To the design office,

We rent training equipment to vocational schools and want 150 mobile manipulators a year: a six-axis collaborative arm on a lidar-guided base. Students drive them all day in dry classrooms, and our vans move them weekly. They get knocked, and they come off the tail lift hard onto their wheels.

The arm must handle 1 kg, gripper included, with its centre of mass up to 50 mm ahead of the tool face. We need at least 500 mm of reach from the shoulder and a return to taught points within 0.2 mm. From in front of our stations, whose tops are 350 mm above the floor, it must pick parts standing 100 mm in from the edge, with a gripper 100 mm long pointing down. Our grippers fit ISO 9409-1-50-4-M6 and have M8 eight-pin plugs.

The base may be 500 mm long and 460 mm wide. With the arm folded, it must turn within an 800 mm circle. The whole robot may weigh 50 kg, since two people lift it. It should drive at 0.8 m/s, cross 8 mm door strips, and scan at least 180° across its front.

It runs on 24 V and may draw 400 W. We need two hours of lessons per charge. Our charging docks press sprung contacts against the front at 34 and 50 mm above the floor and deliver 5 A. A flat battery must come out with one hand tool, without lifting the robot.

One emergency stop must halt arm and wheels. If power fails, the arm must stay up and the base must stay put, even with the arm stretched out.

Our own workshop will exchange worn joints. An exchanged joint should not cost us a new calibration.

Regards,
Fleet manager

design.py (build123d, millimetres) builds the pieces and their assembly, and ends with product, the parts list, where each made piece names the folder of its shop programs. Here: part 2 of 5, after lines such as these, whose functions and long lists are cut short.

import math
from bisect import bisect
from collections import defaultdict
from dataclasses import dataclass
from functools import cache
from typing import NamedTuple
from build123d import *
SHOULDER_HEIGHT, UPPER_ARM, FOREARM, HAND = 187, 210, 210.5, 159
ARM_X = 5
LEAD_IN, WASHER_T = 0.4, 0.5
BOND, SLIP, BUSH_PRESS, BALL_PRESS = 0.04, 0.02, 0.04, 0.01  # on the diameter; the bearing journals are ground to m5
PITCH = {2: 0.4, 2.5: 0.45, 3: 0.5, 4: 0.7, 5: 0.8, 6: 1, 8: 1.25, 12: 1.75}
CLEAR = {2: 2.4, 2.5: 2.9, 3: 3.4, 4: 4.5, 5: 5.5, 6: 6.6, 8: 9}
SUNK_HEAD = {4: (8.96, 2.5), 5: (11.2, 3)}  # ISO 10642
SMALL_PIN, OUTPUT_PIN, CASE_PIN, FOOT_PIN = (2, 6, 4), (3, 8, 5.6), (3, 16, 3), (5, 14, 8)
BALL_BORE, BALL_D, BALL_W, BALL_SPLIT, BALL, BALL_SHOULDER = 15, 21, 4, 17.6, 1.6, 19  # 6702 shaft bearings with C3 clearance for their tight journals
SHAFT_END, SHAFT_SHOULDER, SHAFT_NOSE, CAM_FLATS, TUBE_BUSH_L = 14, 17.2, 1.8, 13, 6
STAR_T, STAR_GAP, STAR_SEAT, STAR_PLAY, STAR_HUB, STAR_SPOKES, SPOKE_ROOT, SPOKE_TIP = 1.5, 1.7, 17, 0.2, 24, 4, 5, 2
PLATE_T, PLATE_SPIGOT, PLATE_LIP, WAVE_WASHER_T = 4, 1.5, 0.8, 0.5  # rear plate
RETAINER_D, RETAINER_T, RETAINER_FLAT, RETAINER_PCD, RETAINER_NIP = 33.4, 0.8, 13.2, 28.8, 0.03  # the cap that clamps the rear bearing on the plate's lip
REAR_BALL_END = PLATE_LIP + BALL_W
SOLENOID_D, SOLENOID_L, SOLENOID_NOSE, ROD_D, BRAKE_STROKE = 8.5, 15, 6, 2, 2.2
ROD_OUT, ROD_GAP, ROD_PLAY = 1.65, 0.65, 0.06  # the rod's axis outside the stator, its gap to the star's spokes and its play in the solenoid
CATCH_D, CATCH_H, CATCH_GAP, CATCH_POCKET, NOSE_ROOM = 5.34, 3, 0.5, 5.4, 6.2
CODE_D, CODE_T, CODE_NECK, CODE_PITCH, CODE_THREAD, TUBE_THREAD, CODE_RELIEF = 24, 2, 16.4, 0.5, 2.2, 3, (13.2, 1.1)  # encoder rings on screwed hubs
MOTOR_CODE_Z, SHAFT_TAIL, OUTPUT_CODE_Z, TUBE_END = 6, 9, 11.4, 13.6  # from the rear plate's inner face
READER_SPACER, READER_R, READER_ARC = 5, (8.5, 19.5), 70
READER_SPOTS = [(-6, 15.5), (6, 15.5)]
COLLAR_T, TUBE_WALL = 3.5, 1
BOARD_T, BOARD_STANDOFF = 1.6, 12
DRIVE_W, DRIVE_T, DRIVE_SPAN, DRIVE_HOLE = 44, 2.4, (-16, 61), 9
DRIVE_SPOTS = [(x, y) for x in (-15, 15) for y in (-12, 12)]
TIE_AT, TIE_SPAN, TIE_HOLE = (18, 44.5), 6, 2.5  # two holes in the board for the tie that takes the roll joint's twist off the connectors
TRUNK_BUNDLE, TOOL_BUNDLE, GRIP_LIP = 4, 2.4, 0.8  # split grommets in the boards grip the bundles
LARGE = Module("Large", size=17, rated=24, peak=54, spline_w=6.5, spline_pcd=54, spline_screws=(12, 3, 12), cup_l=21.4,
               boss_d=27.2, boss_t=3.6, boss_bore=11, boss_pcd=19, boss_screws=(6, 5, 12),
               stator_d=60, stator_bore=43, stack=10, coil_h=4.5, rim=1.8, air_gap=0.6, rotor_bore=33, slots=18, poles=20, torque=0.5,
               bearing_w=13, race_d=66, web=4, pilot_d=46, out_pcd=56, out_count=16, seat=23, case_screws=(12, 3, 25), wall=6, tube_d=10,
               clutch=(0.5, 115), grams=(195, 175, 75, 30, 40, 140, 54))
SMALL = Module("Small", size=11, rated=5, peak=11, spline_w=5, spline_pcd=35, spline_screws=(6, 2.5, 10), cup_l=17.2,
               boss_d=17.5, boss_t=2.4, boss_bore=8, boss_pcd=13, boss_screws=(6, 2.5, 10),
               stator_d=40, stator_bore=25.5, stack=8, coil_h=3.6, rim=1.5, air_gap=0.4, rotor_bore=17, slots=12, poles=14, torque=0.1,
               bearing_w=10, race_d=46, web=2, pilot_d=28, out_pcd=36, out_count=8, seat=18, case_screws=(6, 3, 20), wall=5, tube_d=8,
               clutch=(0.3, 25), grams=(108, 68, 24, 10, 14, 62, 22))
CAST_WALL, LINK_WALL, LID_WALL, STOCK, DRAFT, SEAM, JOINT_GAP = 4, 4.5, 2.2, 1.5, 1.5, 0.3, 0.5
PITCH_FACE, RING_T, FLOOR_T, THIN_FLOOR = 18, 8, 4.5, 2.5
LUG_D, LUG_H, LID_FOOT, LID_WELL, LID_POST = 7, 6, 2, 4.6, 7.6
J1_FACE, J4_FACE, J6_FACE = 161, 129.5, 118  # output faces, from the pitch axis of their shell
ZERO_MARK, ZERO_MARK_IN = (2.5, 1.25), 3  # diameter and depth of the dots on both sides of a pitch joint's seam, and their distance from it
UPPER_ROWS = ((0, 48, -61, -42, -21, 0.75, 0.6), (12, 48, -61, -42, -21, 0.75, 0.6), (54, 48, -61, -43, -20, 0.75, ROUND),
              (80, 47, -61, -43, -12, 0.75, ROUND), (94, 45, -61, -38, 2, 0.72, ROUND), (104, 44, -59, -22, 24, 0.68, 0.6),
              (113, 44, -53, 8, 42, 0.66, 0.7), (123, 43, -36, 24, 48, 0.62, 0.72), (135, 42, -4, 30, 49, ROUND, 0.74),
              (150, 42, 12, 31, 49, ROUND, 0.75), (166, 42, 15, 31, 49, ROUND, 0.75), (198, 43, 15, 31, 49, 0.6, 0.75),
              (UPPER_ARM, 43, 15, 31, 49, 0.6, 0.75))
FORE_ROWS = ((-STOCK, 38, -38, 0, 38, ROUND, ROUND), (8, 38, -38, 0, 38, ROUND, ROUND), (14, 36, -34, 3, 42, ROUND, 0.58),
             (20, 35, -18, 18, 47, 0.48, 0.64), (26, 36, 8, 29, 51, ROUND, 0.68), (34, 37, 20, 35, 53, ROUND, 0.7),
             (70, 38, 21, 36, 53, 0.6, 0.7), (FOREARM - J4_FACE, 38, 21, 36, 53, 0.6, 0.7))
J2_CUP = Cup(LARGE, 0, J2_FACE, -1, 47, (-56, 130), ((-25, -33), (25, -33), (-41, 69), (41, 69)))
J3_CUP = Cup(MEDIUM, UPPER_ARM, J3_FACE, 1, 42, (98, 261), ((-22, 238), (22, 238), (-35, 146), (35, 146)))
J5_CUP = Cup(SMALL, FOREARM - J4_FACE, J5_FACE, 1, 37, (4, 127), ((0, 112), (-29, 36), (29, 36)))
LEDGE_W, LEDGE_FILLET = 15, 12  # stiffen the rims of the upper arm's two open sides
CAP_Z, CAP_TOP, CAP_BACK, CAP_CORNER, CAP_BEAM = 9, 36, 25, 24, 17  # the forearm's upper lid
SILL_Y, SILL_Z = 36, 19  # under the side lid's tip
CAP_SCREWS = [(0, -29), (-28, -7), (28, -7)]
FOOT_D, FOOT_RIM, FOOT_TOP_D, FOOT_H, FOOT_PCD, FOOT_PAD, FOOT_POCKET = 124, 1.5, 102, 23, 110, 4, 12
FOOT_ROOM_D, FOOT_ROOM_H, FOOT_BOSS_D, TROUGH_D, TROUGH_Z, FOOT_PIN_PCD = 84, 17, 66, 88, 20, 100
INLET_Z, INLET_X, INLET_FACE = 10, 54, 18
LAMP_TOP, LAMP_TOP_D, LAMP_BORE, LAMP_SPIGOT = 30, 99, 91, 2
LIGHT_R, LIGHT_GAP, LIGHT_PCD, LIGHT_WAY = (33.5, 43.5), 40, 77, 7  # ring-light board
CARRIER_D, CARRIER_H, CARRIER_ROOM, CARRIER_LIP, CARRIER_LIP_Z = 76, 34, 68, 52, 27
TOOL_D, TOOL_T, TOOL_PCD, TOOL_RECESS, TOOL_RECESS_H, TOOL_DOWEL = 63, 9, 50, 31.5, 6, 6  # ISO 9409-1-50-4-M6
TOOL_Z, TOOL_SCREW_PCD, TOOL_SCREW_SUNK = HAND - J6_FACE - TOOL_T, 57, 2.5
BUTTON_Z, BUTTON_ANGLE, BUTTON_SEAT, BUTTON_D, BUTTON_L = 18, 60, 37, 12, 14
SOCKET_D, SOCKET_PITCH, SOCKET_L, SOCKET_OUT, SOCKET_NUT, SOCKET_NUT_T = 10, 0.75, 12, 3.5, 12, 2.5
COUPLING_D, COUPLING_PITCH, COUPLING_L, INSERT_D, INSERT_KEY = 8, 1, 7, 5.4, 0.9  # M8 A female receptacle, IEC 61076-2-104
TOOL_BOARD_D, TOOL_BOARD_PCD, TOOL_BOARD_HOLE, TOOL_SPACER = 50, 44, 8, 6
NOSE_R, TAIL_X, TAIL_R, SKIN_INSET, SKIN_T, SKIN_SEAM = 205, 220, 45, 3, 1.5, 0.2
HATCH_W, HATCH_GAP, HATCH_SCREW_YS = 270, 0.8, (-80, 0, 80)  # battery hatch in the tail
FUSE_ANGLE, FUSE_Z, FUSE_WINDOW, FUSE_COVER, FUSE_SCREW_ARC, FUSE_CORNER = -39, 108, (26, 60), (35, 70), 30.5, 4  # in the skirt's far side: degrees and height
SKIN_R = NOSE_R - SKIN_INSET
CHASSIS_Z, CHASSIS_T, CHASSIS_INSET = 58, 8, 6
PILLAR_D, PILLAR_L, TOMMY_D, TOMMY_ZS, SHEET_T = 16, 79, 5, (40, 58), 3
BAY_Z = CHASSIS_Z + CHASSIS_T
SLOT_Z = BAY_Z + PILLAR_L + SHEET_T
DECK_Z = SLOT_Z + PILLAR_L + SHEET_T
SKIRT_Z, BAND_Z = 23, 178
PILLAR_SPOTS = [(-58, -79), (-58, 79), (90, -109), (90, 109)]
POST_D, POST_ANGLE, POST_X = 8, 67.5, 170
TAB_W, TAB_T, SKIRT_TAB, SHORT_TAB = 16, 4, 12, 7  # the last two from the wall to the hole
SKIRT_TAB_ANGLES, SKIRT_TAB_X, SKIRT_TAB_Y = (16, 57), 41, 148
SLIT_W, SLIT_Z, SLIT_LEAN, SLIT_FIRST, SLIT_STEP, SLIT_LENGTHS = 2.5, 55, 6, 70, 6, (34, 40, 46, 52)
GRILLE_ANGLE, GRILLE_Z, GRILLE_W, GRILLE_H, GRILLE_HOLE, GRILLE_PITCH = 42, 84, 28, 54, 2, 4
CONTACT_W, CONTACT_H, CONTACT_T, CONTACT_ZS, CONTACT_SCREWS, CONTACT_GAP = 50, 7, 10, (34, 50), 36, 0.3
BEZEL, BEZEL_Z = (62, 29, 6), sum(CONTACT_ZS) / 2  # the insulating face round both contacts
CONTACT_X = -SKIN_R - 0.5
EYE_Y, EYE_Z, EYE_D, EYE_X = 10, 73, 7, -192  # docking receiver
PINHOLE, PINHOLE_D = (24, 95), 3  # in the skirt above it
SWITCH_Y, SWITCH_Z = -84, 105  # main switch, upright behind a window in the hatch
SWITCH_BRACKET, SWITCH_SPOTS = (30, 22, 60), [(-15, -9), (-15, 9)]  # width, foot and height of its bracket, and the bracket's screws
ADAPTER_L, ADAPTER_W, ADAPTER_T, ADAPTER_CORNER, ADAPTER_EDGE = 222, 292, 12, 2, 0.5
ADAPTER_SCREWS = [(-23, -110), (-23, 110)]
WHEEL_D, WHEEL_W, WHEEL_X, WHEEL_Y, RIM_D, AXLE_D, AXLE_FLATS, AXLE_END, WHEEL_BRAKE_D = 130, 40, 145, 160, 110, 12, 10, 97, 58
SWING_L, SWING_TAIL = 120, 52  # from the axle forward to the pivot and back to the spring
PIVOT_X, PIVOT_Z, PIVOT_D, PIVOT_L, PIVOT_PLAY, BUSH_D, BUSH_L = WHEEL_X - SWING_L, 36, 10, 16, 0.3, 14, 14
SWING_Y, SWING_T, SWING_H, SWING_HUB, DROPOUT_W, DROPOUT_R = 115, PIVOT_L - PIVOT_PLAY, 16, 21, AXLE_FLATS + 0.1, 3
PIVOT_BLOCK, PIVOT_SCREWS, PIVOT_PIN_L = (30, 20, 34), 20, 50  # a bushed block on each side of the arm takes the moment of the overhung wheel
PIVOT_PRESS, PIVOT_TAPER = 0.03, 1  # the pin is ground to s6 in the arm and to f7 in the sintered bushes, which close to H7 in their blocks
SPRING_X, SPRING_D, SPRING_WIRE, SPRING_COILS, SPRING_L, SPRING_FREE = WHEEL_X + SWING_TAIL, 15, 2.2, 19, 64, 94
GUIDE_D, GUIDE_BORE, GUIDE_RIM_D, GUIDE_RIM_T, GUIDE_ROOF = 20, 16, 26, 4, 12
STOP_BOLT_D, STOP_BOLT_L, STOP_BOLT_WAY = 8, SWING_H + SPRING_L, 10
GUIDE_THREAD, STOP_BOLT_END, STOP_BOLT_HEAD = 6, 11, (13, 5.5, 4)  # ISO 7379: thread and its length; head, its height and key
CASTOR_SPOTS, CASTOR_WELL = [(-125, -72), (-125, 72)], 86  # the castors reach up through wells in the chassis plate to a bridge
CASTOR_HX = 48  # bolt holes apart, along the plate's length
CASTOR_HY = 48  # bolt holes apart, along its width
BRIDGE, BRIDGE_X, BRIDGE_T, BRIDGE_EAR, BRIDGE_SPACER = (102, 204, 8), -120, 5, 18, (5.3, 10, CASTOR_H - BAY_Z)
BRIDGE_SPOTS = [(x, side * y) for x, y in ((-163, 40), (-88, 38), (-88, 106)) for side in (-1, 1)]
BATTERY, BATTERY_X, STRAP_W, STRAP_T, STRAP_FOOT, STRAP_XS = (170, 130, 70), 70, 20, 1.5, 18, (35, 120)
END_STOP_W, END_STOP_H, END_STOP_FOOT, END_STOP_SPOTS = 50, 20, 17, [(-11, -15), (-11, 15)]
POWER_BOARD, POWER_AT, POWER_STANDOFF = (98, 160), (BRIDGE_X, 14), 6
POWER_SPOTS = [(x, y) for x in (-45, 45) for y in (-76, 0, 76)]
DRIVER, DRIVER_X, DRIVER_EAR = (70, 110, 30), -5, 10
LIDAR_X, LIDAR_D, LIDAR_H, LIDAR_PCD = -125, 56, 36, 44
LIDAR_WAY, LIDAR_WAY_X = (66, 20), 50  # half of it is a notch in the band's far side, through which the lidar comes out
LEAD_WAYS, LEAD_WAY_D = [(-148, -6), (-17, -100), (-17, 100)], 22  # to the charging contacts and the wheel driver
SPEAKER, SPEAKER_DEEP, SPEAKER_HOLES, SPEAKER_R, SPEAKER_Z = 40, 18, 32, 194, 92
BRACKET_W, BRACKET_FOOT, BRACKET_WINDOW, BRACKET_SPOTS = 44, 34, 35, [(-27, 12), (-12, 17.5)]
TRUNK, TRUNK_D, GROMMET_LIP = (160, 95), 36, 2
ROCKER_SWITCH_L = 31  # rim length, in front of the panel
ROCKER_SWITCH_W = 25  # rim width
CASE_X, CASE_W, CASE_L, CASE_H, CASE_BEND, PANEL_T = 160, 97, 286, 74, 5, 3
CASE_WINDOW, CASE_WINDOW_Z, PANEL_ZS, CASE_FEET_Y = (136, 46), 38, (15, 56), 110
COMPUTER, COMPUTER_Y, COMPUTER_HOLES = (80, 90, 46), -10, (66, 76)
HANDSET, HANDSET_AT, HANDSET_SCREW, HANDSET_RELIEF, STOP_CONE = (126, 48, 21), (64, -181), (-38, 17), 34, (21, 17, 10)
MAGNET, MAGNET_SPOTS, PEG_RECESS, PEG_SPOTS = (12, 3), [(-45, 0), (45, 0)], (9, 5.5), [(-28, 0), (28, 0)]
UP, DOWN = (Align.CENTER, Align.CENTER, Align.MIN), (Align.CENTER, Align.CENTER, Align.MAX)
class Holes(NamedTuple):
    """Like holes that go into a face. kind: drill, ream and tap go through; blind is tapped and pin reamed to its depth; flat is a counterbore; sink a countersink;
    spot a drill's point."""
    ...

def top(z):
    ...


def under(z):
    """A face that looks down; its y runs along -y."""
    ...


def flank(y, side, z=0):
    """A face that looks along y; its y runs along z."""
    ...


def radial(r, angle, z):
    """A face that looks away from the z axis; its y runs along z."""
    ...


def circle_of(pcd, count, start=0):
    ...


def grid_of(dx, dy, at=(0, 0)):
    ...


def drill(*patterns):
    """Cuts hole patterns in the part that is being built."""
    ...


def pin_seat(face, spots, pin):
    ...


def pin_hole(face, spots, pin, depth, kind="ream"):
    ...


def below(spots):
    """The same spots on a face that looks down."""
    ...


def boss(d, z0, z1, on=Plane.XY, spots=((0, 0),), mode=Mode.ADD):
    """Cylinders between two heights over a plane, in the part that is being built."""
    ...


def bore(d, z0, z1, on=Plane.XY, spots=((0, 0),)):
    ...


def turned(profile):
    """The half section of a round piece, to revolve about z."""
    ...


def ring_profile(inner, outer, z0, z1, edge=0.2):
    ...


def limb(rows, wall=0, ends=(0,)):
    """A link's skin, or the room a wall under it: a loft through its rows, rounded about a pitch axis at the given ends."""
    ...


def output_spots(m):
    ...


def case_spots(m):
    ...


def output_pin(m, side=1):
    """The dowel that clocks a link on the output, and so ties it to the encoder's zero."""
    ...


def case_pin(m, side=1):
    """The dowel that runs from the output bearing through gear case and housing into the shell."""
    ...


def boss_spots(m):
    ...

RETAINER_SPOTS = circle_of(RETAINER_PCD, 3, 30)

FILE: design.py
@cache
def make_bearing_cap():
    """With the encoder's hub on its inner ring, the rear bearing locates the shaft both ways against the wave generator's thrust."""
    with BuildPart() as cap:
        with BuildSketch() as outline:
            Circle(RETAINER_D / 2)
            with Locations((0, RETAINER_FLAT)):
                Rectangle(RETAINER_D, RETAINER_D, align=(Align.CENTER, Align.MIN), mode=Mode.SUBTRACT)
            fillet(outline.vertices().group_by(Axis.Y)[-1], 2)
            Circle(BALL_SHOULDER / 2, mode=Mode.SUBTRACT)
            punch(2.2, RETAINER_SPOTS)
        extrude(amount=RETAINER_T)
    return cap.part


def tube_profile(m):
    seat = m.web + m.boss_t
    return [(m.cable_bore, -1, (m.boss_bore - m.cable_bore) / 4), (m.boss_bore - SLIP, -1, 0.3), (m.boss_bore - SLIP, seat), (m.collar_d, seat, 0.3),
            (m.collar_d, seat + COLLAR_T, 0.3), (m.tube_d, seat + COLLAR_T), (m.tube_d, m.plate_z + TUBE_END, 0.3), (m.cable_bore, m.plate_z + TUBE_END)]


def collar_holes(m):
    return Holes(under(m.web + m.boss_t), boss_spots(m), m.boss_screws[1] + 0.2, COLLAR_T)


@cache
def make_cable_tube(m):
    """Turned in one piece with the collar that clamps the flexspline and the spigot that centres it on the output ring."""
    with BuildPart() as tube:
        revolve(turned(tube_profile(m)), Axis.Z)
        drill(collar_holes(m))
    return tube.part


@cache
def make_tube_bush(m):
    """Steadies the free end of the cable tube; pressed in, it leaves 0.06 of play."""
    with BuildPart() as bush:
        revolve(turned(ring_profile(m.tube_d + 0.06 + BUSH_PRESS, m.bush_d + BUSH_PRESS, 0, TUBE_BUSH_L, 0.15)), Axis.Z)
    return bush.part


def spanner_holes(z):
    bore(1.6, z - 1, z, spots=circle_of(CODE_D - 4.5, 2))


@cache
def make_motor_code_ring():
    """z = 0 is the rear plate's inner face. The hub centres on the rear journal and is screwed against the bearing's inner ring."""
    pilot, thread_z, back = BALL_BORE + BALL_PRESS + SLIP, SHAFT_TAIL - CODE_THREAD, MOTOR_CODE_Z + CODE_T
    with BuildPart() as ring:
        revolve(turned([(pilot, REAR_BALL_END), (CODE_NECK, REAR_BALL_END), (CODE_NECK, MOTOR_CODE_Z), (CODE_D, MOTOR_CODE_Z), (CODE_D, back), (CODE_NECK, back),
                        (CODE_NECK, SHAFT_TAIL), (SHAFT_END, SHAFT_TAIL), (SHAFT_END, thread_z), (pilot, thread_z)]), Axis.Z)
        spanner_holes(back)
    return ring.part


@cache
def make_output_code_ring(m):
    """The hub centres on the cable tube and is screwed against its end, which sets the air gap; its rounded mouth covers the tube's edge."""
    pilot, neck, foot, back, mouth = m.tube_d + SLIP, m.tube_d + 4, SHAFT_TAIL + 0.4, OUTPUT_CODE_Z + CODE_T, TUBE_END + 1
    with BuildPart() as ring:
        revolve(turned([(pilot, foot), (neck, foot), (neck, OUTPUT_CODE_Z), (CODE_D, OUTPUT_CODE_Z), (CODE_D, back), (neck, back), (neck, mouth),
                        (m.cable_bore, mouth), (m.cable_bore, TUBE_END), (m.tube_d, TUBE_END), (m.tube_d, TUBE_END - 2.5), (pilot, TUBE_END - 2.5)]), Axis.Z)
        fillet(ring.edges().group_by(Axis.Z)[-1].sort_by(SortBy.LENGTH)[0], 0.9)
        spanner_holes(back)
    return ring.part


@cache
def make_solenoid():
    """Tubular push solenoid; z = 0 lies on the rear plate. Its own spring lifts the plunger."""
    with BuildPart() as case:
        boss(SOLENOID_D, 0, SOLENOID_L)
        boss(SOLENOID_NOSE, -PLATE_T + 0.4, 0)
        bore(ROD_D + ROD_PLAY, -PLATE_T, SOLENOID_L)
        bore(4.1, 4, 11 + BRAKE_STROKE)
    return case.part


CATCH_Z = -PLATE_T - STAR_GAP - STAR_T - CATCH_GAP - CATCH_H
CATCH_PROFILE = [(ROD_D, 0), (CATCH_D, 0), (CATCH_D, CATCH_H, 0.2), (ROD_D, CATCH_H)]


@cache
def make_plunger():
    """Drawn switched on. A finger on the knob frees the brake without power."""
    with BuildPart() as plunger:
        boss(ROD_D, CATCH_Z, SOLENOID_L + 0.5)
        boss(4, 4, 11)
        boss(4, SOLENOID_L + 0.5, SOLENOID_L + 2)
    return plunger.part


@cache
def make_brake_catch():
    with BuildPart() as catch:
        revolve(turned(CATCH_PROFILE), Axis.Z)
    return catch.part


@cache
def make_encoder_reader():
    """An arc of board between the two magnet rings, with a sensor on each side."""
    inner, outer = READER_R
    with BuildPart() as reader:
        with BuildSketch(Plane.XZ.rotated((0, 0, 90 - READER_ARC / 2))):
            with Locations((inner, 0)):
                Rectangle(outer - inner, BOARD_T, align=Align.MIN)
        revolve(axis=Axis.Z, revolution_arc=READER_ARC)
        with Locations((0, inner + 2.5, BOARD_T / 2)):
            Box(4, 4, BOARD_T + 1)
        drill(Holes(top(BOARD_T), READER_SPOTS, 2.2, BOARD_T))
    return reader.part


@cache
def make_drive_board():
    with BuildPart() as board:
        with BuildSketch():
            with Locations((0, sum(DRIVE_SPAN) / 2)):
                RectangleRounded(DRIVE_W, DRIVE_SPAN[1] - DRIVE_SPAN[0], 4)
            Circle(DRIVE_HOLE / 2, mode=Mode.SUBTRACT)
        extrude(amount=DRIVE_T)
        drill(Holes(top(DRIVE_T), DRIVE_SPOTS, 2.7, DRIVE_T), Holes(top(DRIVE_T), grid_of(0, TIE_SPAN, TIE_AT), TIE_HOLE, DRIVE_T))
    return board.part


@cache
def make_grip_grommet(hole, panel, way):
    lip = hole + 2
    with BuildPart() as grommet:
        revolve(turned([(way, -GRIP_LIP, 0.6), (lip, -GRIP_LIP, 0.3), (lip, 0), (hole, 0), (hole, panel), (lip, panel), (lip, panel + GRIP_LIP, 0.3),
                        (way, panel + GRIP_LIP, 0.6)]), Axis.Z)
    return grommet.part


# ================================================================ Shoulder, elbow and wrist
def lugs(face, spots, height):
    """Leaves a lug under each lid screw standing in the room that is being built; it reaches out to the nearest wall."""
    with BuildSketch(face) as outline:
        for x, y in spots:
            outward = (0 if x > 0 else 180) if x else (90 if y > 0 else -90)
            with Locations(Pos(x, y) * Rot(0, 0, outward) * Pos(LUG_D / 2, 0)):
                SlotCenterToCenter(LUG_D, LUG_D)
    extrude(outline.sketch, height, both=True, mode=Mode.SUBTRACT)


def drafted(outline, half_width, draft):
    """A block about the parting plane x = 0 that narrows to both sides."""
    with BuildPart() as block:
        extrude(outline, half_width, taper=draft)
        mirror(about=Plane.YZ)
    return block.part


@cache
def casing_window(c, stock=0, gap=0):
    """What the lid takes of a shell's skin. With stock it is the core's print."""
    with BuildSketch(Plane.YZ) as outline:
        with Locations((c.rim - stock, c.lid_end - stock - gap)):
            Rectangle(44, c.lid_end + c.barrel_r + 10, align=Align.MAX)
        fillet(outline.vertices().group_by(Axis.X)[-1].sort_by(Axis.Y)[-1], c.lid_corner - stock)
    return drafted(outline.sketch, c.barrel_r + 8, DRAFT if stock else 0)


@cache
def casing_skin(c):
    with BuildPart() as skin:
        add(limb(c.rows))
        boss(2 * c.barrel_r, c.rows[0][3], PITCH_FACE + STOCK, flank(0, 1).rotated((0, 20, 0)))
    return skin.part


@cache
def casing_room(c):
    """The inside as cast: a seat ring for each module and the lid's lugs stand in it."""
    axis, seat, small = flank(0, 1).rotated((0, 20, 0)), c.roll_seat, c.roll.body_d - 2 * STOCK
    with BuildPart() as room:
        add(limb(c.rows, CAST_WALL))
        boss(2 * (c.barrel_r - CAST_WALL), c.rows[0][3], PITCH_FACE - RING_T, axis)
        boss(c.pitch.body_d - 2 * STOCK, 0, PITCH_FACE + STOCK, axis)
        revolve(turned([(small, seat - RING_T), (c.roll.flange_d - 2, seat - RING_T), (c.roll.flange_d + 10, seat - RING_T - 6),
                        (c.roll.flange_d + 10, seat + STOCK), (small, seat + STOCK)]), Axis.Z, mode=Mode.SUBTRACT)
        lugs(flank(c.rim, -1), c.lid_screws, LUG_H)
    return room.part


def casing_holes(c):
    return [Holes(top(c.roll_seat), case_spots(c.roll), 3, RING_T, "tap"), Holes(flank(PITCH_FACE, 1), case_spots(c.pitch), 3, RING_T, "tap"),
            pin_hole(top(c.roll_seat), case_pin(c.roll, -1), CASE_PIN, RING_T), pin_hole(flank(PITCH_FACE, 1), case_pin(c.pitch, -1), CASE_PIN, RING_T),
            Holes(flank(c.rim, -1), c.lid_screws, 2, LUG_H - 1.2, "blind")]


def zero_mark(r, y, z=0):
    """The dots on shell and link stand side by side when their joint is at zero."""
    return Holes(radial(r, 180, z), [(-y, 0)], *ZERO_MARK, "spot")


def casing_mark(c):
    return zero_mark(c.barrel_r, PITCH_FACE - ZERO_MARK_IN)


def module_seat(face, d, depth):
    """An H7 bore with its lead-in."""
    bore(d, -depth, 0, face)
    drill(Holes(face, [(0, 0)], d + 1, 0.5, "sink"))


@cache
def make_casing(c):
    with BuildPart() as shell:
        add(casing_skin(c))
        add(casing_room(c), mode=Mode.SUBTRACT)
        add(casing_window(c), mode=Mode.SUBTRACT)
        bore(3 * c.barrel_r, c.mouth, c.mouth + 2 * STOCK)
        bore(c.roll.flange_d + 1, c.roll_seat, c.mouth)
        module_seat(top(c.roll_seat), c.roll.body_d, RING_T + 1)
        bore(2 * c.barrel_r + 1, 0, 2 * STOCK, flank(PITCH_FACE, 1))
        module_seat(flank(PITCH_FACE, 1), c.pitch.body_d, RING_T + 1)
        drill(*casing_holes(c), casing_mark(c))
    return shell.part


def lid(rows, ends, window, face, spots):
    """The part of a link's skin that lies in a window, with a well down to the rim for each screw."""
    with BuildPart() as room:
        add(limb(rows, LID_WALL, ends))
        bore(LID_POST, -2, 40, face, spots)
    with BuildPart() as cover:
        add(limb(rows, 0, ends))
        add(window, mode=Mode.INTERSECT)
        add(room.part, mode=Mode.SUBTRACT)
        bore(LID_WELL, LID_FOOT, 40, face, spots)
        bore(CLEAR[2], -2, LID_FOOT, face, spots)
    return cover.part


@cache
def make_casing_lid(c):
    return lid(c.rows, (0,), casing_window(c, 0, SEAM), flank(c.rim, -1), c.lid_screws)


# ================================================================ Upper arm and forearm
@cache
def cup_window(cup, stock=0):
    """What a link's side lid takes of its skin. With stock it is the core's print."""
    z0, z1 = cup.lid_span
    with BuildSketch(Plane.YZ) as outline:
        with Locations((cup.rim + cup.side * (stock + 14), (z0 + z1) / 2)):
            Rectangle(28, z1 - z0)
    return drafted(outline.sketch, cup.r + 8, DRAFT if stock else 0)


def cup_axis(cup):
    """Looks toward the cup's lid, from its floor."""
    return Plane(flank(cup.floor, cup.side, cup.z).location * Rot(0, 0, 20))


@cache
def link_skin(rows, ends, cups):
    with BuildPart() as skin:
        add(limb(rows, 0, ends))
        for cup in cups:
            boss(2 * cup.r, -cup.depth - STOCK, 0.5, cup_axis(cup))
    return skin.part


@cache
def link_room(rows, ends, cups, wall=LINK_WALL):
    """The inside as cast, without the cups, their floors and the lid's lugs."""
    with BuildPart() as room:
        add(limb(rows, wall, ends))
        for cup in cups:
            bore(2 * cup.r, -cup.depth - 10, 30, cup_axis(cup))
            lugs(flank(cup.rim, cup.side), cup.lid_screws[-2:], LUG_H)
            boss(cup.module.flange_d + 1 - 2 * STOCK, -cup.depth - STOCK, -STOCK, cup_axis(cup))
            boss(cup.module.pilot_d - 2 * STOCK, -STOCK, FLOOR_T + 4, cup_axis(cup))
    return room.part


def cup_holes(cup):
    face, spots = flank(cup.rim, cup.side, cup.z), output_spots(cup.module)
    sunk = [Holes(face, spots, 6, FLOOR_T - THIN_FLOOR, "flat")] if cup is J5_CUP else []
    rim = flank(cup.rim, cup.side)
    return [Holes(rim, cup.lid_screws[:-2], 2, FLOOR_T, "tap"), Holes(rim, cup.lid_screws[-2:], 2, LUG_H - 1.2, "blind"), Holes(face, spots, CLEAR[3], FLOOR_T), *sunk,
            pin_hole(face, output_pin(cup.module, -cup.side), OUTPUT_PIN, FLOOR_T)]


def cup_mark(cup):
    return zero_mark(cup.r, cup.mouth + cup.side * ZERO_MARK_IN, cup.z)


def machine_cup(cup):
    add(cup_window(cup), mode=Mode.SUBTRACT)
    bore(2 * cup.r + 1, -cup.depth - 2 * STOCK, -cup.depth, cup_axis(cup))
    bore(cup.module.flange_d + 1, -cup.depth, 0, cup_axis(cup))
    module_seat(flank(cup.floor, -cup.side, cup.z), cup.module.pilot_d, FLOOR_T)
    drill(*cup_holes(cup), cup_mark(cup))


UPPER_LINK, FORE_LINK = (UPPER_ROWS, (0, -1), (J2_CUP, J3_CUP)), (FORE_ROWS, (-1,), (J5_CUP,))


@cache
def ledges(cup):
    """A ledge under each rim of an open side. It blends into the cup and runs out in the wall where the link crosses over."""
    length, way = cup.lid_span[1] - cup.lid_span[0], 2 * (cup.r - LEDGE_W)
    with BuildSketch(flank(cup.rim, cup.side)) as outline:
        with Locations((0, sum(cup.lid_span) / 2)):
            Rectangle(3 * cup.r, length)
            Rectangle(way, length, mode=Mode.SUBTRACT)
        with Locations((0, cup.z)):
            Circle(cup.r)
        fillet(outline.vertices().filter_by_position(Axis.Y, 0, UPPER_ARM).sort_by_distance((0, cup.z))[:2], LEDGE_FILLET)
    return outline.sketch


@cache
def upper_arm_room(wall=LINK_WALL):
    with BuildPart() as room:
        add(link_room(*UPPER_LINK, wall))
        for cup in (J2_CUP, J3_CUP):
            extrude(ledges(cup), LUG_H, both=True, mode=Mode.SUBTRACT)
    return room.part


@cache
def make_upper_arm():
    with BuildPart() as arm:
        add(link_skin(*UPPER_LINK))
        add(upper_arm_room(), mode=Mode.SUBTRACT)
        machine_cup(J2_CUP)
        machine_cup(J3_CUP)
    return arm.part


@cache
def cap_window(gap=0):
    """What the upper lid takes of the forearm's skin; this rim stays as cast."""
    with BuildSketch(Plane.YZ) as outline:
        with Locations((CAP_BACK - gap, CAP_Z)):
            Rectangle(80, CAP_TOP - CAP_Z - gap, align=(Align.MAX, Align.MIN))
        fillet(outline.vertices().group_by(Axis.X)[-1].sort_by(Axis.Y)[0], CAP_CORNER)
    return drafted(outline.sketch, J5_CUP.r + 8, DRAFT)


@cache
def forearm_room():
    with BuildPart() as room:
        add(link_room(*FORE_LINK))
        bore(3 * J5_CUP.r, -2 * STOCK, FLOOR_T + STOCK)
        boss(SMALL.pilot_d - 2 * STOCK, -STOCK, FLOOR_T + STOCK)
        lugs(top(CAP_Z), CAP_SCREWS, CAP_Z - FLOOR_T)
        with Locations((0, CAP_BACK + CAST_WALL, CAP_TOP + CAST_WALL)):
            Box(2 * J5_CUP.r, CAP_BACK / 2, CAP_BEAM, align=(Align.CENTER, Align.MAX, Align.MAX), mode=Mode.SUBTRACT)  # beam over the opening
        with Locations((0, SILL_Y, 0)):
            Box(2 * J5_CUP.r, J5_CUP.r, SILL_Z, align=(Align.CENTER, Align.MIN, Align.MIN), mode=Mode.SUBTRACT)
    return room.part


FOREARM_HOLES = [Holes(under(0), output_spots(SMALL), CLEAR[3], FLOOR_T), Holes(under(0), below(CAP_SCREWS), 2, CAP_Z + 1, "tap"),
                 pin_hole(under(0), output_pin(SMALL, -1), OUTPUT_PIN, FLOOR_T)]
FOREARM_FACING = SMALL.out_pcd + 8


@cache
def make_forearm():
    with BuildPart() as arm:
        add(link_skin(*FORE_LINK))
        add(forearm_room(), mode=Mode.SUBTRACT)
        add(cap_window(), mode=Mode.SUBTRACT)
        machine_cup(J5_CUP)
        bore(3 * J5_CUP.r, -2 * STOCK, 0)
        bore(FOREARM_FACING, FLOOR_T, FLOOR_T + 2 * STOCK)
        module_seat(under(0), SMALL.pilot_d, FLOOR_T)
        drill(*FOREARM_HOLES)
    return arm.part


@cache
def make_link_lid(link, cup):
    return lid(link[0], link[1], cup_window(cup), flank(cup.rim, cup.side), cup.lid_screws)


@cache
def make_forearm_cap():
    return lid(FORE_ROWS, (-1,), cap_window(SEAM), top(CAP_Z + 0.3), CAP_SCREWS)


# ================================================================ Foot and tool flange
FOOT_TOP = SHOULDER_HEIGHT - J1_FACE
FOOT_SPOTS, FOOT_PINS, LIGHT_SPOTS = circle_of(FOOT_PCD, 4, 45), circle_of(FOOT_PIN_PCD, 2, 90), circle_of(LIGHT_PCD, 3, 150)
FOOT_PROFILE = [(FOOT_ROOM_D, 0, 0.5), (FOOT_D, 0, 0.5), (FOOT_D, FOOT_RIM), (FOOT_TOP_D, FOOT_H), (LAMP_BORE - 0.2, FOOT_H),
                (LAMP_BORE - 0.2, FOOT_H + LAMP_SPIGOT, LEAD_IN), (FOOT_BOSS_D, FOOT_H + LAMP_SPIGOT), (FOOT_BOSS_D, FOOT_TOP, LEAD_IN),
                (LARGE.pilot_d, FOOT_TOP, 0.5), (LARGE.pilot_d, FOOT_ROOM_H, 1), (FOOT_ROOM_D, FOOT_ROOM_H)]
FOOT_HOLES = [Holes(under(FOOT_ROOM_H), output_spots(LARGE), CLEAR[3], FOOT_TOP - FOOT_ROOM_H),
              Holes(under(FOOT_ROOM_H), output_spots(LARGE), 6, FOOT_TOP - FLOOR_T - FOOT_ROOM_H, "flat"),
              Holes(under(0), FOOT_SPOTS, CLEAR[6], FOOT_PAD),
              pin_hole(under(0), FOOT_PINS, FOOT_PIN, FOOT_PIN[1] - FOOT_PIN[2] + 1, "pin"),
              pin_hole(top(FOOT_TOP), output_pin(LARGE, -1), OUTPUT_PIN, FLOOR_T, "pin"),
              Holes(top(TROUGH_Z), LIGHT_SPOTS, 2, TROUGH_Z - FOOT_ROOM_H, "tap"),
              Holes(top(TROUGH_Z), [(0, LIGHT_PCD / 2 - 0.5)], LIGHT_WAY, TROUGH_Z - FOOT_ROOM_H),
              Holes(radial(FOOT_D / 2, 0, INLET_Z), [(0, 0)], INLET_FACE, FOOT_D / 2 - INLET_X, "flat"),
              Holes(radial(INLET_X, 0, INLET_Z), [(0, 0)], 12, INLET_X - FOOT_ROOM_D / 2 + 1, "tap", 1.5)]


def bolt_pockets():
    """They run up through the foot's flare and the lamp ring, so that the bolts go straight in."""
    with BuildSketch(top(FOOT_PAD)) as pockets:
        with PolarLocations((FOOT_PCD + FOOT_POCKET) / 2, 4, 45):
            SlotCenterToCenter(FOOT_POCKET, FOOT_POCKET)
    return pockets.sketch


@cache
def make_foot():
    with BuildPart() as foot:
        revolve(Rot(0, 0, 180) * turned(FOOT_PROFILE), Axis.Z)
        with BuildSketch(top(TROUGH_Z)):
            Circle(TROUGH_D / 2)
            Circle(FOOT_BOSS_D / 2, mode=Mode.SUBTRACT)
        extrude(amount=FOOT_H, mode=Mode.SUBTRACT)
        extrude(bolt_pockets(), FOOT_H, mode=Mode.SUBTRACT)
        drill(*FOOT_HOLES)
    return foot.part


LAMP_PROFILE = [(LAMP_BORE, FOOT_H), (FOOT_TOP_D, FOOT_H), (FOOT_TOP_D, FOOT_H + 1), (FOOT_TOP_D - 1, FOOT_H + 4), (LAMP_TOP_D, LAMP_TOP), (LAMP_BORE, LAMP_TOP)]


@cache
def make_lamp_ring():
    with BuildPart() as ring:
        revolve(turned(LAMP_PROFILE), Axis.Z)
        extrude(bolt_pockets(), LAMP_TOP, mode=Mode.SUBTRACT)
    return ring.part


@cache
def make_light_board():
    inner, outer = LIGHT_R
    with BuildPart() as board:
        with BuildSketch(Plane.XZ.rotated((0, 0, 90 + LIGHT_GAP / 2))):
            with Locations((inner, 0)):
                Rectangle(outer - inner, BOARD_T, align=Align.MIN)
        revolve(axis=Axis.Z, revolution_arc=360 - LIGHT_GAP)
        drill(Holes(top(BOARD_T), LIGHT_SPOTS, 2.2, BOARD_T))
    return board.part


@cache
def make_gland():
    with BuildPart() as gland:
        with BuildSketch():
            RegularPolygon(7, 6, major_radius=False)
        extrude(amount=12)
        revolve(turned([(0, -8), (12, -8), (12, 12), (13, 12), (13, 16, 2), (0, 16)]), Axis.Z)
        Hole(3.5)
    return gland.part


BUTTON_FACES = [radial(BUTTON_SEAT, -90 + side * BUTTON_ANGLE, BUTTON_Z) for side in (-1, 1)]
SOCKET_FACE, SOCKET_PINS = radial(BUTTON_SEAT, -90, BUTTON_Z), [*circle_of(3.6, 7), (0, 0)]
TOOL_SCREW_SPOTS, TOOL_PIN, TOOL_BOARD_SPOTS = circle_of(TOOL_SCREW_PCD, 8, 22.5), circle_of(TOOL_SCREW_PCD, 1), circle_of(TOOL_BOARD_PCD, 4, 45)
CARRIER_PROFILE = [(SMALL.pilot_d, 0, LEAD_IN), (CARRIER_D, 0, 0.5), (CARRIER_D, CARRIER_H, 1.5), (TOOL_D, CARRIER_H, LEAD_IN), (TOOL_D, TOOL_Z),
                   (CARRIER_LIP, TOOL_Z), (CARRIER_LIP, THIN_FLOOR), (SMALL.pilot_d, THIN_FLOOR)]
CARRIER_HOLES = [Holes(under(0), output_spots(SMALL), CLEAR[3], THIN_FLOOR), Holes(under(0), TOOL_BOARD_SPOTS, 2, THIN_FLOOR, "tap"),
                 Holes(top(TOOL_Z), TOOL_SCREW_SPOTS, 2, TOOL_Z - CARRIER_LIP_Z, "tap"),
                 pin_hole(under(0), output_pin(SMALL, -1), OUTPUT_PIN, THIN_FLOOR), pin_hole(top(TOOL_Z), TOOL_PIN, SMALL_PIN, TOOL_Z - CARRIER_LIP_Z),
                 *[Holes(face.offset(1), [(0, 0)], 16, 1, "flat") for face in (*BUTTON_FACES, SOCKET_FACE)],
                 *[Holes(face, [(0, 0)], BUTTON_D, 4, "tap", 0.75) for face in BUTTON_FACES], Holes(SOCKET_FACE, [(0, 0)], SOCKET_D, 4, "tap", SOCKET_PITCH)]


@cache
def make_flange_carrier():
    with BuildPart() as carrier:
        revolve(turned(CARRIER_PROFILE), Axis.Z)
        bore(CARRIER_ROOM, THIN_FLOOR + 1, CARRIER_LIP_Z)
        drill(*CARRIER_HOLES)
    return carrier.part


TOOL_PROFILE = [(0, 0), (TOOL_D - SLIP, 0, 0.5), (TOOL_D - SLIP, TOOL_T, 0.5), (TOOL_RECESS, TOOL_T, 0.5), (TOOL_RECESS, TOOL_T - TOOL_RECESS_H),
                (0, TOOL_T - TOOL_RECESS_H)]
TOOL_HOLES = [Holes(top(TOOL_T), circle_of(TOOL_PCD, 4, 45), 6, TOOL_T, "tap"), Holes(top(TOOL_T), [(0, -TOOL_PCD / 2)], TOOL_DOWEL, TOOL_T, "ream"),
              Holes(top(TOOL_T), TOOL_SCREW_SPOTS, CLEAR[2], TOOL_T), Holes(top(TOOL_T), TOOL_SCREW_SPOTS, 4.2, TOOL_SCREW_SUNK, "flat"),
              pin_seat(under(0), TOOL_PIN, SMALL_PIN)]


@cache
def make_tool_flange():
    with BuildPart() as flange:
        revolve(turned(TOOL_PROFILE), Axis.Z)
        drill(*TOOL_HOLES)
    return flange.part


@cache
def make_tool_board():
    with BuildPart() as board:
        boss(TOOL_BOARD_D, 0, BOARD_T)
        bore(TOOL_BOARD_HOLE, 0, BOARD_T)
        drill(Holes(top(BOARD_T), TOOL_BOARD_SPOTS, 2.2, BOARD_T))
    return board.part


@cache
def make_button_body():
    with BuildPart() as body:
        revolve(turned([(0, -BUTTON_L), (BUTTON_D, -BUTTON_L), (BUTTON_D, 0), (14, 0), (14, 1.5, 0.7), (9.1, 1.5), (9.1, -4), (0, -4)]), Axis.Z)
        with Locations((-2.5, 0, -BUTTON_L), (2.5, 0, -BUTTON_L)):
            Box(0.5, 2, 3, align=DOWN)
    return body.part


@cache
def make_button_cap():
    with BuildPart() as cap:
        revolve(turned([(0, -2.5), (9, -2.5), (9, 2, 0.4), (0, 2)]), Axis.Z)
    return cap.part


@cache
def make_tool_socket():
    """Screwed into the carrier's wall and locked from outside by its nut; the plug's coupling screws into the thread round the insert."""
    floor, face = SOCKET_OUT - COUPLING_L, SOCKET_OUT - 0.5
    with BuildPart() as socket:
        revolve(turned([(0, -SOCKET_L), (SOCKET_D, -SOCKET_L, 0.3), (SOCKET_D, SOCKET_OUT, 0.2), (COUPLING_D, SOCKET_OUT, 0.3), (COUPLING_D, floor),
                        (INSERT_D, floor), (INSERT_D, face, 0.2), (0, face)]), Axis.Z)
        bore(0.7, floor, face, spots=SOCKET_PINS)
        with Locations((-INSERT_D / 2, 0, floor)):
            Box(INSERT_KEY, INSERT_KEY, COUPLING_L, align=UP, mode=Mode.SUBTRACT)
    return socket.part


# ================================================================ Base: plates and skin
def base_outline(inset=0):
    """Round nose, straight sides, square tail."""
    with BuildSketch() as outline:
        Circle(NOSE_R - inset)
        Rectangle(TAIL_X - inset, 2 * (NOSE_R - inset), align=(Align.MIN, Align.CENTER))
        fillet(outline.vertices().group_by(Axis.X)[-1], TAIL_R - inset)
    return outline.sketch

def tab_places(reach, angles=(), side_x=None, tail_y=None):
    """Where tabs stand on the inside of skirt or band: at their holes, with x toward the wall."""
    inner, places = SKIN_R - SKIN_T, []
    for side in (-1, 1):
        places += [Rot(0, 0, 180 + side * a) * Pos(math.sqrt(inner ** 2 - TAB_W ** 2 / 4) - reach, 0) for a in angles]
        places += [Pos(side_x, side * (inner - reach)) * Rot(0, 0, side * 90)] if side_x else []
        places += [Pos(TAIL_X - SKIN_INSET - SKIN_T - reach, side * tail_y)] if tail_y else []
    return places


def spots_of(places):
    return [(p.position.X, p.position.Y) for p in places]


SKIRT_TABS, POST_TABS = tab_places(SKIRT_TAB, SKIRT_TAB_ANGLES, SKIRT_TAB_X, SKIRT_TAB_Y), tab_places(SHORT_TAB, [POST_ANGLE], POST_X)
HATCH_X, HATCH_SPOTS = TAIL_X - SKIN_INSET - SKIN_T, [(y, CHASSIS_Z + CHASSIS_T / 2) for y in HATCH_SCREW_YS]
CASE_FEET = [Pos(CASE_X + side * (CASE_W / 2 - SKIN_T - SHORT_TAB), y) * Rot(0, 0, 90 - side * 90) for side in (-1, 1) for y in (-CASE_FEET_Y, CASE_FEET_Y)]
PIVOT_SPAN = PIVOT_L + PIVOT_BLOCK[1]
STRAP_Y = BATTERY[1] / 2 + 1.5 + STRAP_T + STRAP_FOOT - 7
SPEAKER_AT = Rot(0, 0, 180 + GRILLE_ANGLE) * Pos(SPEAKER_R, 0, BAY_Z)
END_STOP = Pos(BATTERY_X - BATTERY[0] / 2, 0, BAY_Z)
SWITCH_STAND = Pos(HATCH_X - HATCH_GAP, SWITCH_Y, BAY_Z)
BLOCK_X = CONTACT_X + CONTACT_T
BLOCK_SPOTS, EYE_SPOTS = grid_of(0, 48, (BLOCK_X + 19, 0)), grid_of(0, 44, (EYE_X + 8, 0))
DRIVER_SPOTS = grid_of(DRIVER[0] - 20, DRIVER[1] + DRIVER_EAR, (DRIVER_X, 0))
LIDAR_SPOTS = [(LIDAR_X + x, y) for x, y in circle_of(LIDAR_PCD, 3, 60)]
DECK_PEGS = spots_of(Pos(HANDSET_AT) * Pos(s) for s in PEG_SPOTS)
CHASSIS_HOLES = [Holes(top(CHASSIS_T), BRIDGE_SPOTS, 5, CHASSIS_T, "tap"),
                 Holes(top(CHASSIS_T), [(x, y) for x in STRAP_XS for y in (-STRAP_Y, STRAP_Y)] + DRIVER_SPOTS + BLOCK_SPOTS
                       + spots_of(END_STOP * Pos(s) for s in END_STOP_SPOTS) + spots_of(SWITCH_STAND * Pos(s) for s in SWITCH_SPOTS), 4, CHASSIS_T, "tap"),
                 Holes(top(CHASSIS_T), EYE_SPOTS + spots_of(SPEAKER_AT * Pos(s) for s in BRACKET_SPOTS), 3, CHASSIS_T, "tap"),
                 Holes(radial(HATCH_X, 0, -CHASSIS_Z), HATCH_SPOTS, 4, 8, "blind"),
                 Holes(top(CHASSIS_T), grid_of(0, 2 * SWING_Y, (SPRING_X, 0)), GUIDE_D, CHASSIS_T, "ream")]


def punch(d, spots):
    """Round holes in the sketch that is being built."""
    with Locations(*spots):
        Circle(d / 2, mode=Mode.SUBTRACT)


@cache
def make_chassis_plate():
    with BuildPart() as plate:
        with BuildSketch():
            add(base_outline(CHASSIS_INSET))
            with Locations((HATCH_X, 0)):
                Rectangle(CHASSIS_INSET, HATCH_W - 20, align=(Align.MAX, Align.CENTER))  # the hatch is screwed to this edge
            for side in (-1, 1):
                with Locations((WHEEL_X + 10, side * (WHEEL_Y + 20))):
                    RectangleRounded(WHEEL_D + 34, WHEEL_W + 52, 6, mode=Mode.SUBTRACT)  # wheel
                with Locations((WHEEL_X, side * WHEEL_Y)):
                    RectangleRounded(WHEEL_BRAKE_D + 10, 2 * (WHEEL_Y - SWING_Y - 4), 6, mode=Mode.SUBTRACT)  # brake
                    RectangleRounded(2 * SWING_HUB + 10, 2 * (WHEEL_Y - AXLE_END + 4), 6, mode=Mode.SUBTRACT)  # swing arm
                with Locations((WHEEL_X, side * (AXLE_END - 16))):
                    RectangleRounded(24, 44, 6, mode=Mode.SUBTRACT)  # motor cable
                punch(CLEAR[6], grid_of(PIVOT_SCREWS, PIVOT_SPAN, (PIVOT_X, side * SWING_Y)))
            punch(CLEAR[8], PILLAR_SPOTS)
            punch(LEAD_WAY_D, LEAD_WAYS)
            punch(CASTOR_WELL, CASTOR_SPOTS)
        extrude(amount=CHASSIS_T)
        drill(*CHASSIS_HOLES)
    return plate.part


BRIDGE_HOLES = [Holes(top(BRIDGE_T), [s for at in CASTOR_SPOTS for s in grid_of(CASTOR_HX, CASTOR_HY, at)], 5, BRIDGE_T, "tap"),
                Holes(top(BRIDGE_T), spots_of(Pos(POWER_AT) * Pos(s) for s in POWER_SPOTS), 3, BRIDGE_T, "tap")]


@cache
def make_castor_bridge():
    """Stands on spacers over the wells, with the castors under it and the power board on it."""
    ear_x, ear_y = BRIDGE_SPOTS[-1]
    with BuildPart() as bridge:
        with BuildSketch():
            with Locations((BRIDGE_X, 0)):
                RectangleRounded(*BRIDGE)
            with Locations((ear_x, 0)):
                SlotCenterToCenter(2 * ear_y, BRIDGE_EAR, rotation=90)
            with Locations(Pos(LEAD_WAYS[0]) * Pos(-LEAD_WAY_D, 0)):
                SlotCenterToCenter(2 * LEAD_WAY_D, LEAD_WAY_D, mode=Mode.SUBTRACT)  # charging lead
            punch(CLEAR[5], BRIDGE_SPOTS)
        extrude(amount=BRIDGE_T)
        drill(*BRIDGE_HOLES)
    return bridge.part


@cache
def make_slot_floor():
    with BuildPart() as plate:
        with BuildSketch():
            add(base_outline())
            punch(CLEAR[8], PILLAR_SPOTS)
            punch(CLEAR[4], spots_of(SKIRT_TABS + POST_TABS))
            punch(CLEAR[3], LIDAR_SPOTS)
            punch(TRUNK_D, [TRUNK])
        extrude(amount=SHEET_T)
    return plate.part


COMPUTER_SPOTS = grid_of(*COMPUTER_HOLES, (CASE_X, COMPUTER_Y))


@cache
def make_deck():
    with BuildPart() as plate:
        with BuildSketch():
            add(base_outline())
            punch(CLEAR[8], PILLAR_SPOTS)
            punch(CLEAR[4], spots_of(POST_TABS + CASE_FEET))
            punch(CLEAR[5], ADAPTER_SCREWS + DECK_PEGS)
            punch(CLEAR[3], COMPUTER_SPOTS)
            punch(TRUNK_D, [TRUNK])
        extrude(amount=SHEET_T)
    return plate.part


def skin_section(opening):
    """A rolled strip whose ends leave an opening in the middle of the tail."""
    with BuildSketch() as section:
        add(base_outline(SKIN_INSET))
        add(base_outline(SKIN_INSET + SKIN_T), mode=Mode.SUBTRACT)
        Rectangle(TAIL_X, opening, align=(Align.MIN, Align.CENTER), mode=Mode.SUBTRACT)
    return section.sketch


SKIRT_H, BAND_H, SKIRT_OPENING = SLOT_Z - SHEET_T - SKIRT_Z, DECK_Z - SHEET_T - BAND_Z, HATCH_W + 2 * HATCH_GAP


def nose_openings():
    """The openings in the skirt's nose: their angle from its tip, and their sketch as seen from outside, with y up from the floor."""
    with BuildSketch() as dock:
        with Locations((0, BEZEL_Z)):
            RectangleRounded(*BEZEL)
        offset(amount=HATCH_GAP)
        with Locations((-EYE_Y, EYE_Z), (EYE_Y, EYE_Z)):
            Circle(EYE_D / 2)
        with Locations(PINHOLE):
            Circle(PINHOLE_D / 2)
    lattice = [((i + j % 2 / 2) * GRILLE_PITCH, j * GRILLE_PITCH * math.sqrt(3) / 2) for i in range(-5, 5) for j in range(-9, 10)]
    with BuildSketch() as grille:
        with Locations(*[(x, GRILLE_Z + y) for x, y in lattice if math.hypot(x, max(abs(y) - (GRILLE_H - GRILLE_W) / 2, 0)) < GRILLE_W / 2 - 0.5]):
            Circle(GRILLE_HOLE / 2)
    with BuildSketch() as cover_screw:
        with Locations((0, FUSE_Z)):
            Circle(CLEAR[4] / 2)
    openings = [(0, dock.sketch), (GRILLE_ANGLE, grille.sketch)]
    for side in (-1, 1):
        openings.append((FUSE_ANGLE + side * FUSE_SCREW_ARC / 2, cover_screw.sketch))
        for k, length in enumerate(SLIT_LENGTHS):
            with BuildSketch() as slit:
                with Locations(Pos(0, SLIT_Z) * Rot(0, 0, 90 + side * SLIT_LEAN) * Pos(length / 2, 0)):
                    SlotCenterToCenter(length, SLIT_W)
            openings.append((side * (SLIT_FIRST + k * SLIT_STEP), slit.sketch))
    return openings


def curved_panel(arc, height, r0, r1):
    """A patch of a cylinder's wall with round corners, its middle on +x."""
    with BuildPart() as panel:
        with BuildSketch(Plane.XZ.rotated((0, 0, -arc / 2))):
            with Locations((r0, 0)):
                Rectangle(r1 - r0, height, align=(Align.MIN, Align.CENTER))
        revolve(axis=Axis.Z, revolution_arc=arc)
        fillet(panel.edges().group_by(SortBy.LENGTH)[0], FUSE_CORNER)
    return panel.part


@cache
def make_fuse_cover():
    with BuildPart() as cover:
        add(curved_panel(*FUSE_COVER, SKIN_R, SKIN_R + SKIN_T))
        for side in (-1, 1):
            bore(CLEAR[4], -1, SKIN_T, radial(SKIN_R, side * FUSE_SCREW_ARC / 2, 0))
    return cover.part


@cache
def make_skirt():
    with BuildPart() as skirt:
        extrude(skin_section(SKIRT_OPENING), SKIRT_H)
        for angle, opening in nose_openings():
            extrude(radial(SKIN_R, 180 + angle, -SKIRT_Z) * opening, 6, both=True, mode=Mode.SUBTRACT)
        add(Rot(0, 0, 180 + FUSE_ANGLE) * Pos(0, 0, FUSE_Z - SKIRT_Z) * curved_panel(*FUSE_WINDOW, SKIN_R - 2 * SKIN_T, SKIN_R + SKIN_T), mode=Mode.SUBTRACT)
    return skirt.part


@cache
def make_hatch():
    with BuildPart() as hatch:
        with BuildSketch() as outline:
            Rectangle(HATCH_W, SKIRT_H, align=(Align.CENTER, Align.MIN))
            fillet(outline.vertices(), 2)
            with Locations((SWITCH_Y, SWITCH_Z - SKIRT_Z)):
                Rectangle(ROCKER_SWITCH_W + 2 * HATCH_GAP, ROCKER_SWITCH_L + 2 * HATCH_GAP, mode=Mode.SUBTRACT)
            punch(CLEAR[4], [(y, z - SKIRT_Z) for y, z in HATCH_SPOTS])
        extrude(amount=SKIN_T)
    return hatch.part


@cache
def make_band():
    with BuildPart() as band:
        extrude(skin_section(SKIN_SEAM), BAND_H)  # the ends are welded
        with BuildSketch(flank(SKIN_R, 1)):
            with Locations((-LIDAR_WAY_X, 0)):
                RectangleRounded(*LIDAR_WAY, 5)
        extrude(amount=-SKIN_T, mode=Mode.SUBTRACT)
    return band.part


TAB_THREAD = [Holes(top(TAB_T), [(0, 0)], 4, TAB_T, "tap")]


@cache
def make_tab(reach, tapped):
    with BuildPart() as tab:
        with BuildSketch() as outline:
            with Locations((reach, 0)):
                Rectangle(reach + SHORT_TAB, TAB_W, align=(Align.MAX, Align.CENTER))
            fillet(outline.vertices().group_by(Axis.X)[0], 4)
        extrude(amount=TAB_T)
        Hole(2 if tapped else CLEAR[4] / 2)
    return tab.part


def spacer_profile(d, length, thread, depth):
    """A round bar with a tapped hole in each end."""
    core, floor = thread - PITCH[thread], depth + 3 * PITCH[thread]
    end = [(0, floor), (core, floor), (core, depth), (thread, depth), (thread, 0), (d, 0, 0.5)]
    return end + [(p[0], length - p[1], *p[2:]) for p in reversed(end)]


PILLAR_THREAD, POST_THREAD, POST_L = (8, 18), (4, 11), PILLAR_L - TAB_T
TOMMY_HOLE = [Holes(radial(PILLAR_D / 2, 90, 0), [(0, z) for z in TOMMY_ZS], TOMMY_D, PILLAR_D)]  # they also take tie mounts


@cache
def make_pillar():
    with BuildPart() as pillar:
        revolve(turned(spacer_profile(PILLAR_D, PILLAR_L, *PILLAR_THREAD)), Axis.Z)
        drill(*TOMMY_HOLE)
    return pillar.part


@cache
def make_post():
    with BuildPart() as post:
        revolve(turned(spacer_profile(POST_D, POST_L, *POST_THREAD)), Axis.Z)
    return post.part


ADAPTER_HOLES = [Holes(top(ADAPTER_T), PILLAR_SPOTS, CLEAR[8], ADAPTER_T), Holes(top(ADAPTER_T), [(ARM_X + x, y) for x, y in FOOT_SPOTS], 6, ADAPTER_T, "tap"),
                 Holes(top(ADAPTER_T), ADAPTER_SCREWS, CLEAR[5], ADAPTER_T),
                 Holes(top(ADAPTER_T), ADAPTER_SCREWS, SUNK_HEAD[5][0], (SUNK_HEAD[5][0] - CLEAR[5]) / 2, "sink"),
                 pin_seat(top(ADAPTER_T), [(ARM_X + x, y) for x, y in FOOT_PINS], FOOT_PIN)]


@cache
def make_adapter_plate():
    with BuildPart() as plate:
        Box(ADAPTER_L, ADAPTER_W, ADAPTER_T, align=UP)
        chamfer(plate.edges().filter_by(Axis.Z), ADAPTER_CORNER)
        chamfer(plate.edges().group_by(Axis.Z)[-1], ADAPTER_EDGE)
        drill(*ADAPTER_HOLES)
    return plate.part


@cache
def make_grommet(hole, panel):
    lip, way = hole + 2 * GROMMET_LIP, hole - 4
    with BuildPart() as grommet:
        revolve(turned([(way, -2, 0.8), (lip, -2, 0.8), (lip, 0), (hole, 0), (hole, panel), (lip, panel), (lip, panel + 2, 0.8), (way, panel + 2, 0.8)]), Axis.Z)
    return grommet.part


@cache
def make_snap_bush():
    with BuildPart() as bush:
        revolve(turned([(LEAD_WAY_D - 3, -2), (LEAD_WAY_D - 1, -2), (LEAD_WAY_D + 0.4, 0), (LEAD_WAY_D, 0), (LEAD_WAY_D, CHASSIS_T), (LEAD_WAY_D + 3, CHASSIS_T),
                        (LEAD_WAY_D + 3, CHASSIS_T + 1.5, 0.5), (LEAD_WAY_D - 3, CHASSIS_T + 1.5, 0.5)]), Axis.Z)
    return bush.part


# ================================================================ Running gear; wheels, arms and blocks lie with their axles along z
@cache
def make_hub_stator():
    """The fixed axle with its two flats, the stator inside the wheel and the spring-applied brake beside it; z = 0 is the middle of the tread, +z is inboard."""
    shoulder, end = WHEEL_Y - SWING_Y - SWING_T / 2, WHEEL_Y - AXLE_END
    with BuildPart() as stator:
        revolve(turned([(0, -13), (96, -13), (96, 13), (17, 13), (17, WHEEL_W / 2), (WHEEL_BRAKE_D, WHEEL_W / 2), (WHEEL_BRAKE_D, shoulder - 1, 1), (24, shoulder - 1),
                        (24, shoulder), (AXLE_D, shoulder), (AXLE_D, end, 1), (0, end)]), Axis.Z)
        with Locations((0, 0, shoulder)), PolarLocations(AXLE_FLATS / 2 + 1, 2):
            Box(2, AXLE_D, SWING_T + 0.5, align=UP, mode=Mode.SUBTRACT)
    return stator.part


@cache
def make_hub_rotor():
    half = WHEEL_W / 2 - 1
    with BuildPart() as rim:
        revolve(turned([(0, -half), (RIM_D, -half, 2), (RIM_D, half, 2), (17.06, half), (17.06, 13.1), (97, 13.1), (97, -13.1), (0, -13.1)]), Axis.Z)
    return rim.part


@cache
def make_tyre():
    with BuildPart() as tyre:
        Cylinder(WHEEL_D / 2, WHEEL_W)
        fillet(tyre.edges().filter_by(GeomType.CIRCLE), 8)
        Hole(RIM_D / 2)
    return tyre.part


SWING_DROP, SPRING_SEAT = WHEEL_D / 2 - PIVOT_Z, PIVOT_Z + SWING_H / 2
SWING_HOLES = [Holes(top(SWING_T / 2), [(-SWING_L, -SWING_DROP)], PIVOT_D, SWING_T, "ream"),
               Holes(flank(SWING_H / 2 - SWING_DROP, 1), [(-SWING_TAIL, 0)], STOP_BOLT_WAY, SWING_H)]


@cache
def make_swing_arm(slotted=True):
    """The axle goes into an open slot with its nut and plug already on it, and its flats take the torque. The tail lies between spring and stop bolt's head."""
    bar, eye, end = SWING_H / 2, PIVOT_D / 2 + 7, SWING_TAIL + GUIDE_RIM_D / 2
    upper, lower = bar - SWING_DROP, -bar - SWING_DROP
    head = [(2 * eye, bar), (eye, eye), (-eye, eye), (-eye, -eye), (eye, -eye), (2 * eye, -bar)]
    with BuildPart() as arm:
        with BuildSketch() as outline:
            Polygon((end, lower), (end, upper), (SWING_HUB, upper), (SWING_HUB, SWING_HUB), (-SWING_HUB, SWING_HUB), (-SWING_HUB, upper),
                    *[(x - SWING_L, y - SWING_DROP) for x, y in head], align=None)
            fillet([v for v in outline.vertices() if v.X < SWING_TAIL], 8)
        extrude(amount=SWING_T / 2, both=True)
        if slotted:
            with BuildSketch():
                with Locations((0, AXLE_D / 2)):
                    RectangleRounded(DROPOUT_W, 2 * SWING_DROP, DROPOUT_R, align=(Align.CENTER, Align.MAX))
            extrude(amount=SWING_T / 2, both=True, mode=Mode.SUBTRACT)
        drill(*SWING_HOLES)
    return arm.part


PIVOT_DROP = CHASSIS_Z - PIVOT_Z
PIVOT_HOLES = [Holes(top(PIVOT_BLOCK[1] / 2), [(0, 0)], BUSH_D, PIVOT_BLOCK[1], "ream"), Holes(flank(-PIVOT_DROP, -1), grid_of(PIVOT_SCREWS, 0), 6, 14, "blind")]


@cache
def make_pivot_block():
    length, width, height = PIVOT_BLOCK
    with BuildPart() as block:
        with Locations((0, height / 2 - PIVOT_DROP)):
            Box(length, height, width)
        chamfer(block.edges().filter_by(Axis.Z).group_by(Axis.Y)[-1], 5)
        drill(*PIVOT_HOLES)
    return block.part


def pivot_pin_profile(stock=0):
    """stock is left all over the length for grinding."""
    journal, seat, end, arm = PIVOT_D - SLIP + stock, PIVOT_D + PIVOT_PRESS + stock, PIVOT_PIN_L / 2, SWING_T / 2
    return [(0, -end), (journal, -end, LEAD_IN + stock / 2), (journal, -arm), (seat, PIVOT_TAPER - arm),
            (seat, arm - PIVOT_TAPER), (journal, arm), (journal, end, LEAD_IN + stock / 2), (0, end)]


@cache
def make_pivot_pin():
    """One journal slips through the swing arm's eye, and the seat between the two is then pressed in."""
    with BuildPart() as pin:
        revolve(turned(pivot_pin_profile()), Axis.Z)
    return pin.part


@cache
def make_stop_bolt():
    (head, height, key), shank, tip = STOP_BOLT_HEAD, STOP_BOLT_D - BOND, -STOP_BOLT_L - STOP_BOLT_END
    with BuildPart() as screw:
        revolve(turned([(0, tip), (GUIDE_THREAD, tip, 0.7), (GUIDE_THREAD, -STOP_BOLT_L), (shank, -STOP_BOLT_L), (shank, 0), (head, 0), (head, height, 0.5),
                        (0, height)]), Axis.Z)
        with BuildSketch(top(height)):
            RegularPolygon(key / 2, 6, major_radius=False)
        extrude(amount=-0.8 * key, mode=Mode.SUBTRACT)
    return screw.part


GUIDE_DEPTH = SPRING_SEAT + SPRING_L - CHASSIS_Z
GUIDE_PROFILE = [(0, GUIDE_DEPTH), (GUIDE_BORE, GUIDE_DEPTH), (GUIDE_BORE, -GUIDE_RIM_T, 1), (GUIDE_RIM_D, -GUIDE_RIM_T, 0.3), (GUIDE_RIM_D, 0, 0.3),
                 (GUIDE_D + BUSH_PRESS, 0), (GUIDE_D + BUSH_PRESS, CHASSIS_T), (GUIDE_D - 0.4, CHASSIS_T + 1), (GUIDE_D - 0.4, GUIDE_DEPTH + GUIDE_ROOF, 1),
                 (0, GUIDE_DEPTH + GUIDE_ROOF)]


@cache
def make_spring_guide():
    """A cup round the wheel spring, pressed in from below; z = 0 is the underside of the chassis plate, and its rim is the swing arm's bump stop."""
    with BuildPart() as guide:
        revolve(turned(GUIDE_PROFILE), Axis.Z)
        bore(GUIDE_THREAD, GUIDE_DEPTH, GUIDE_DEPTH + GUIDE_ROOF)  # for the stop bolt
    return guide.part
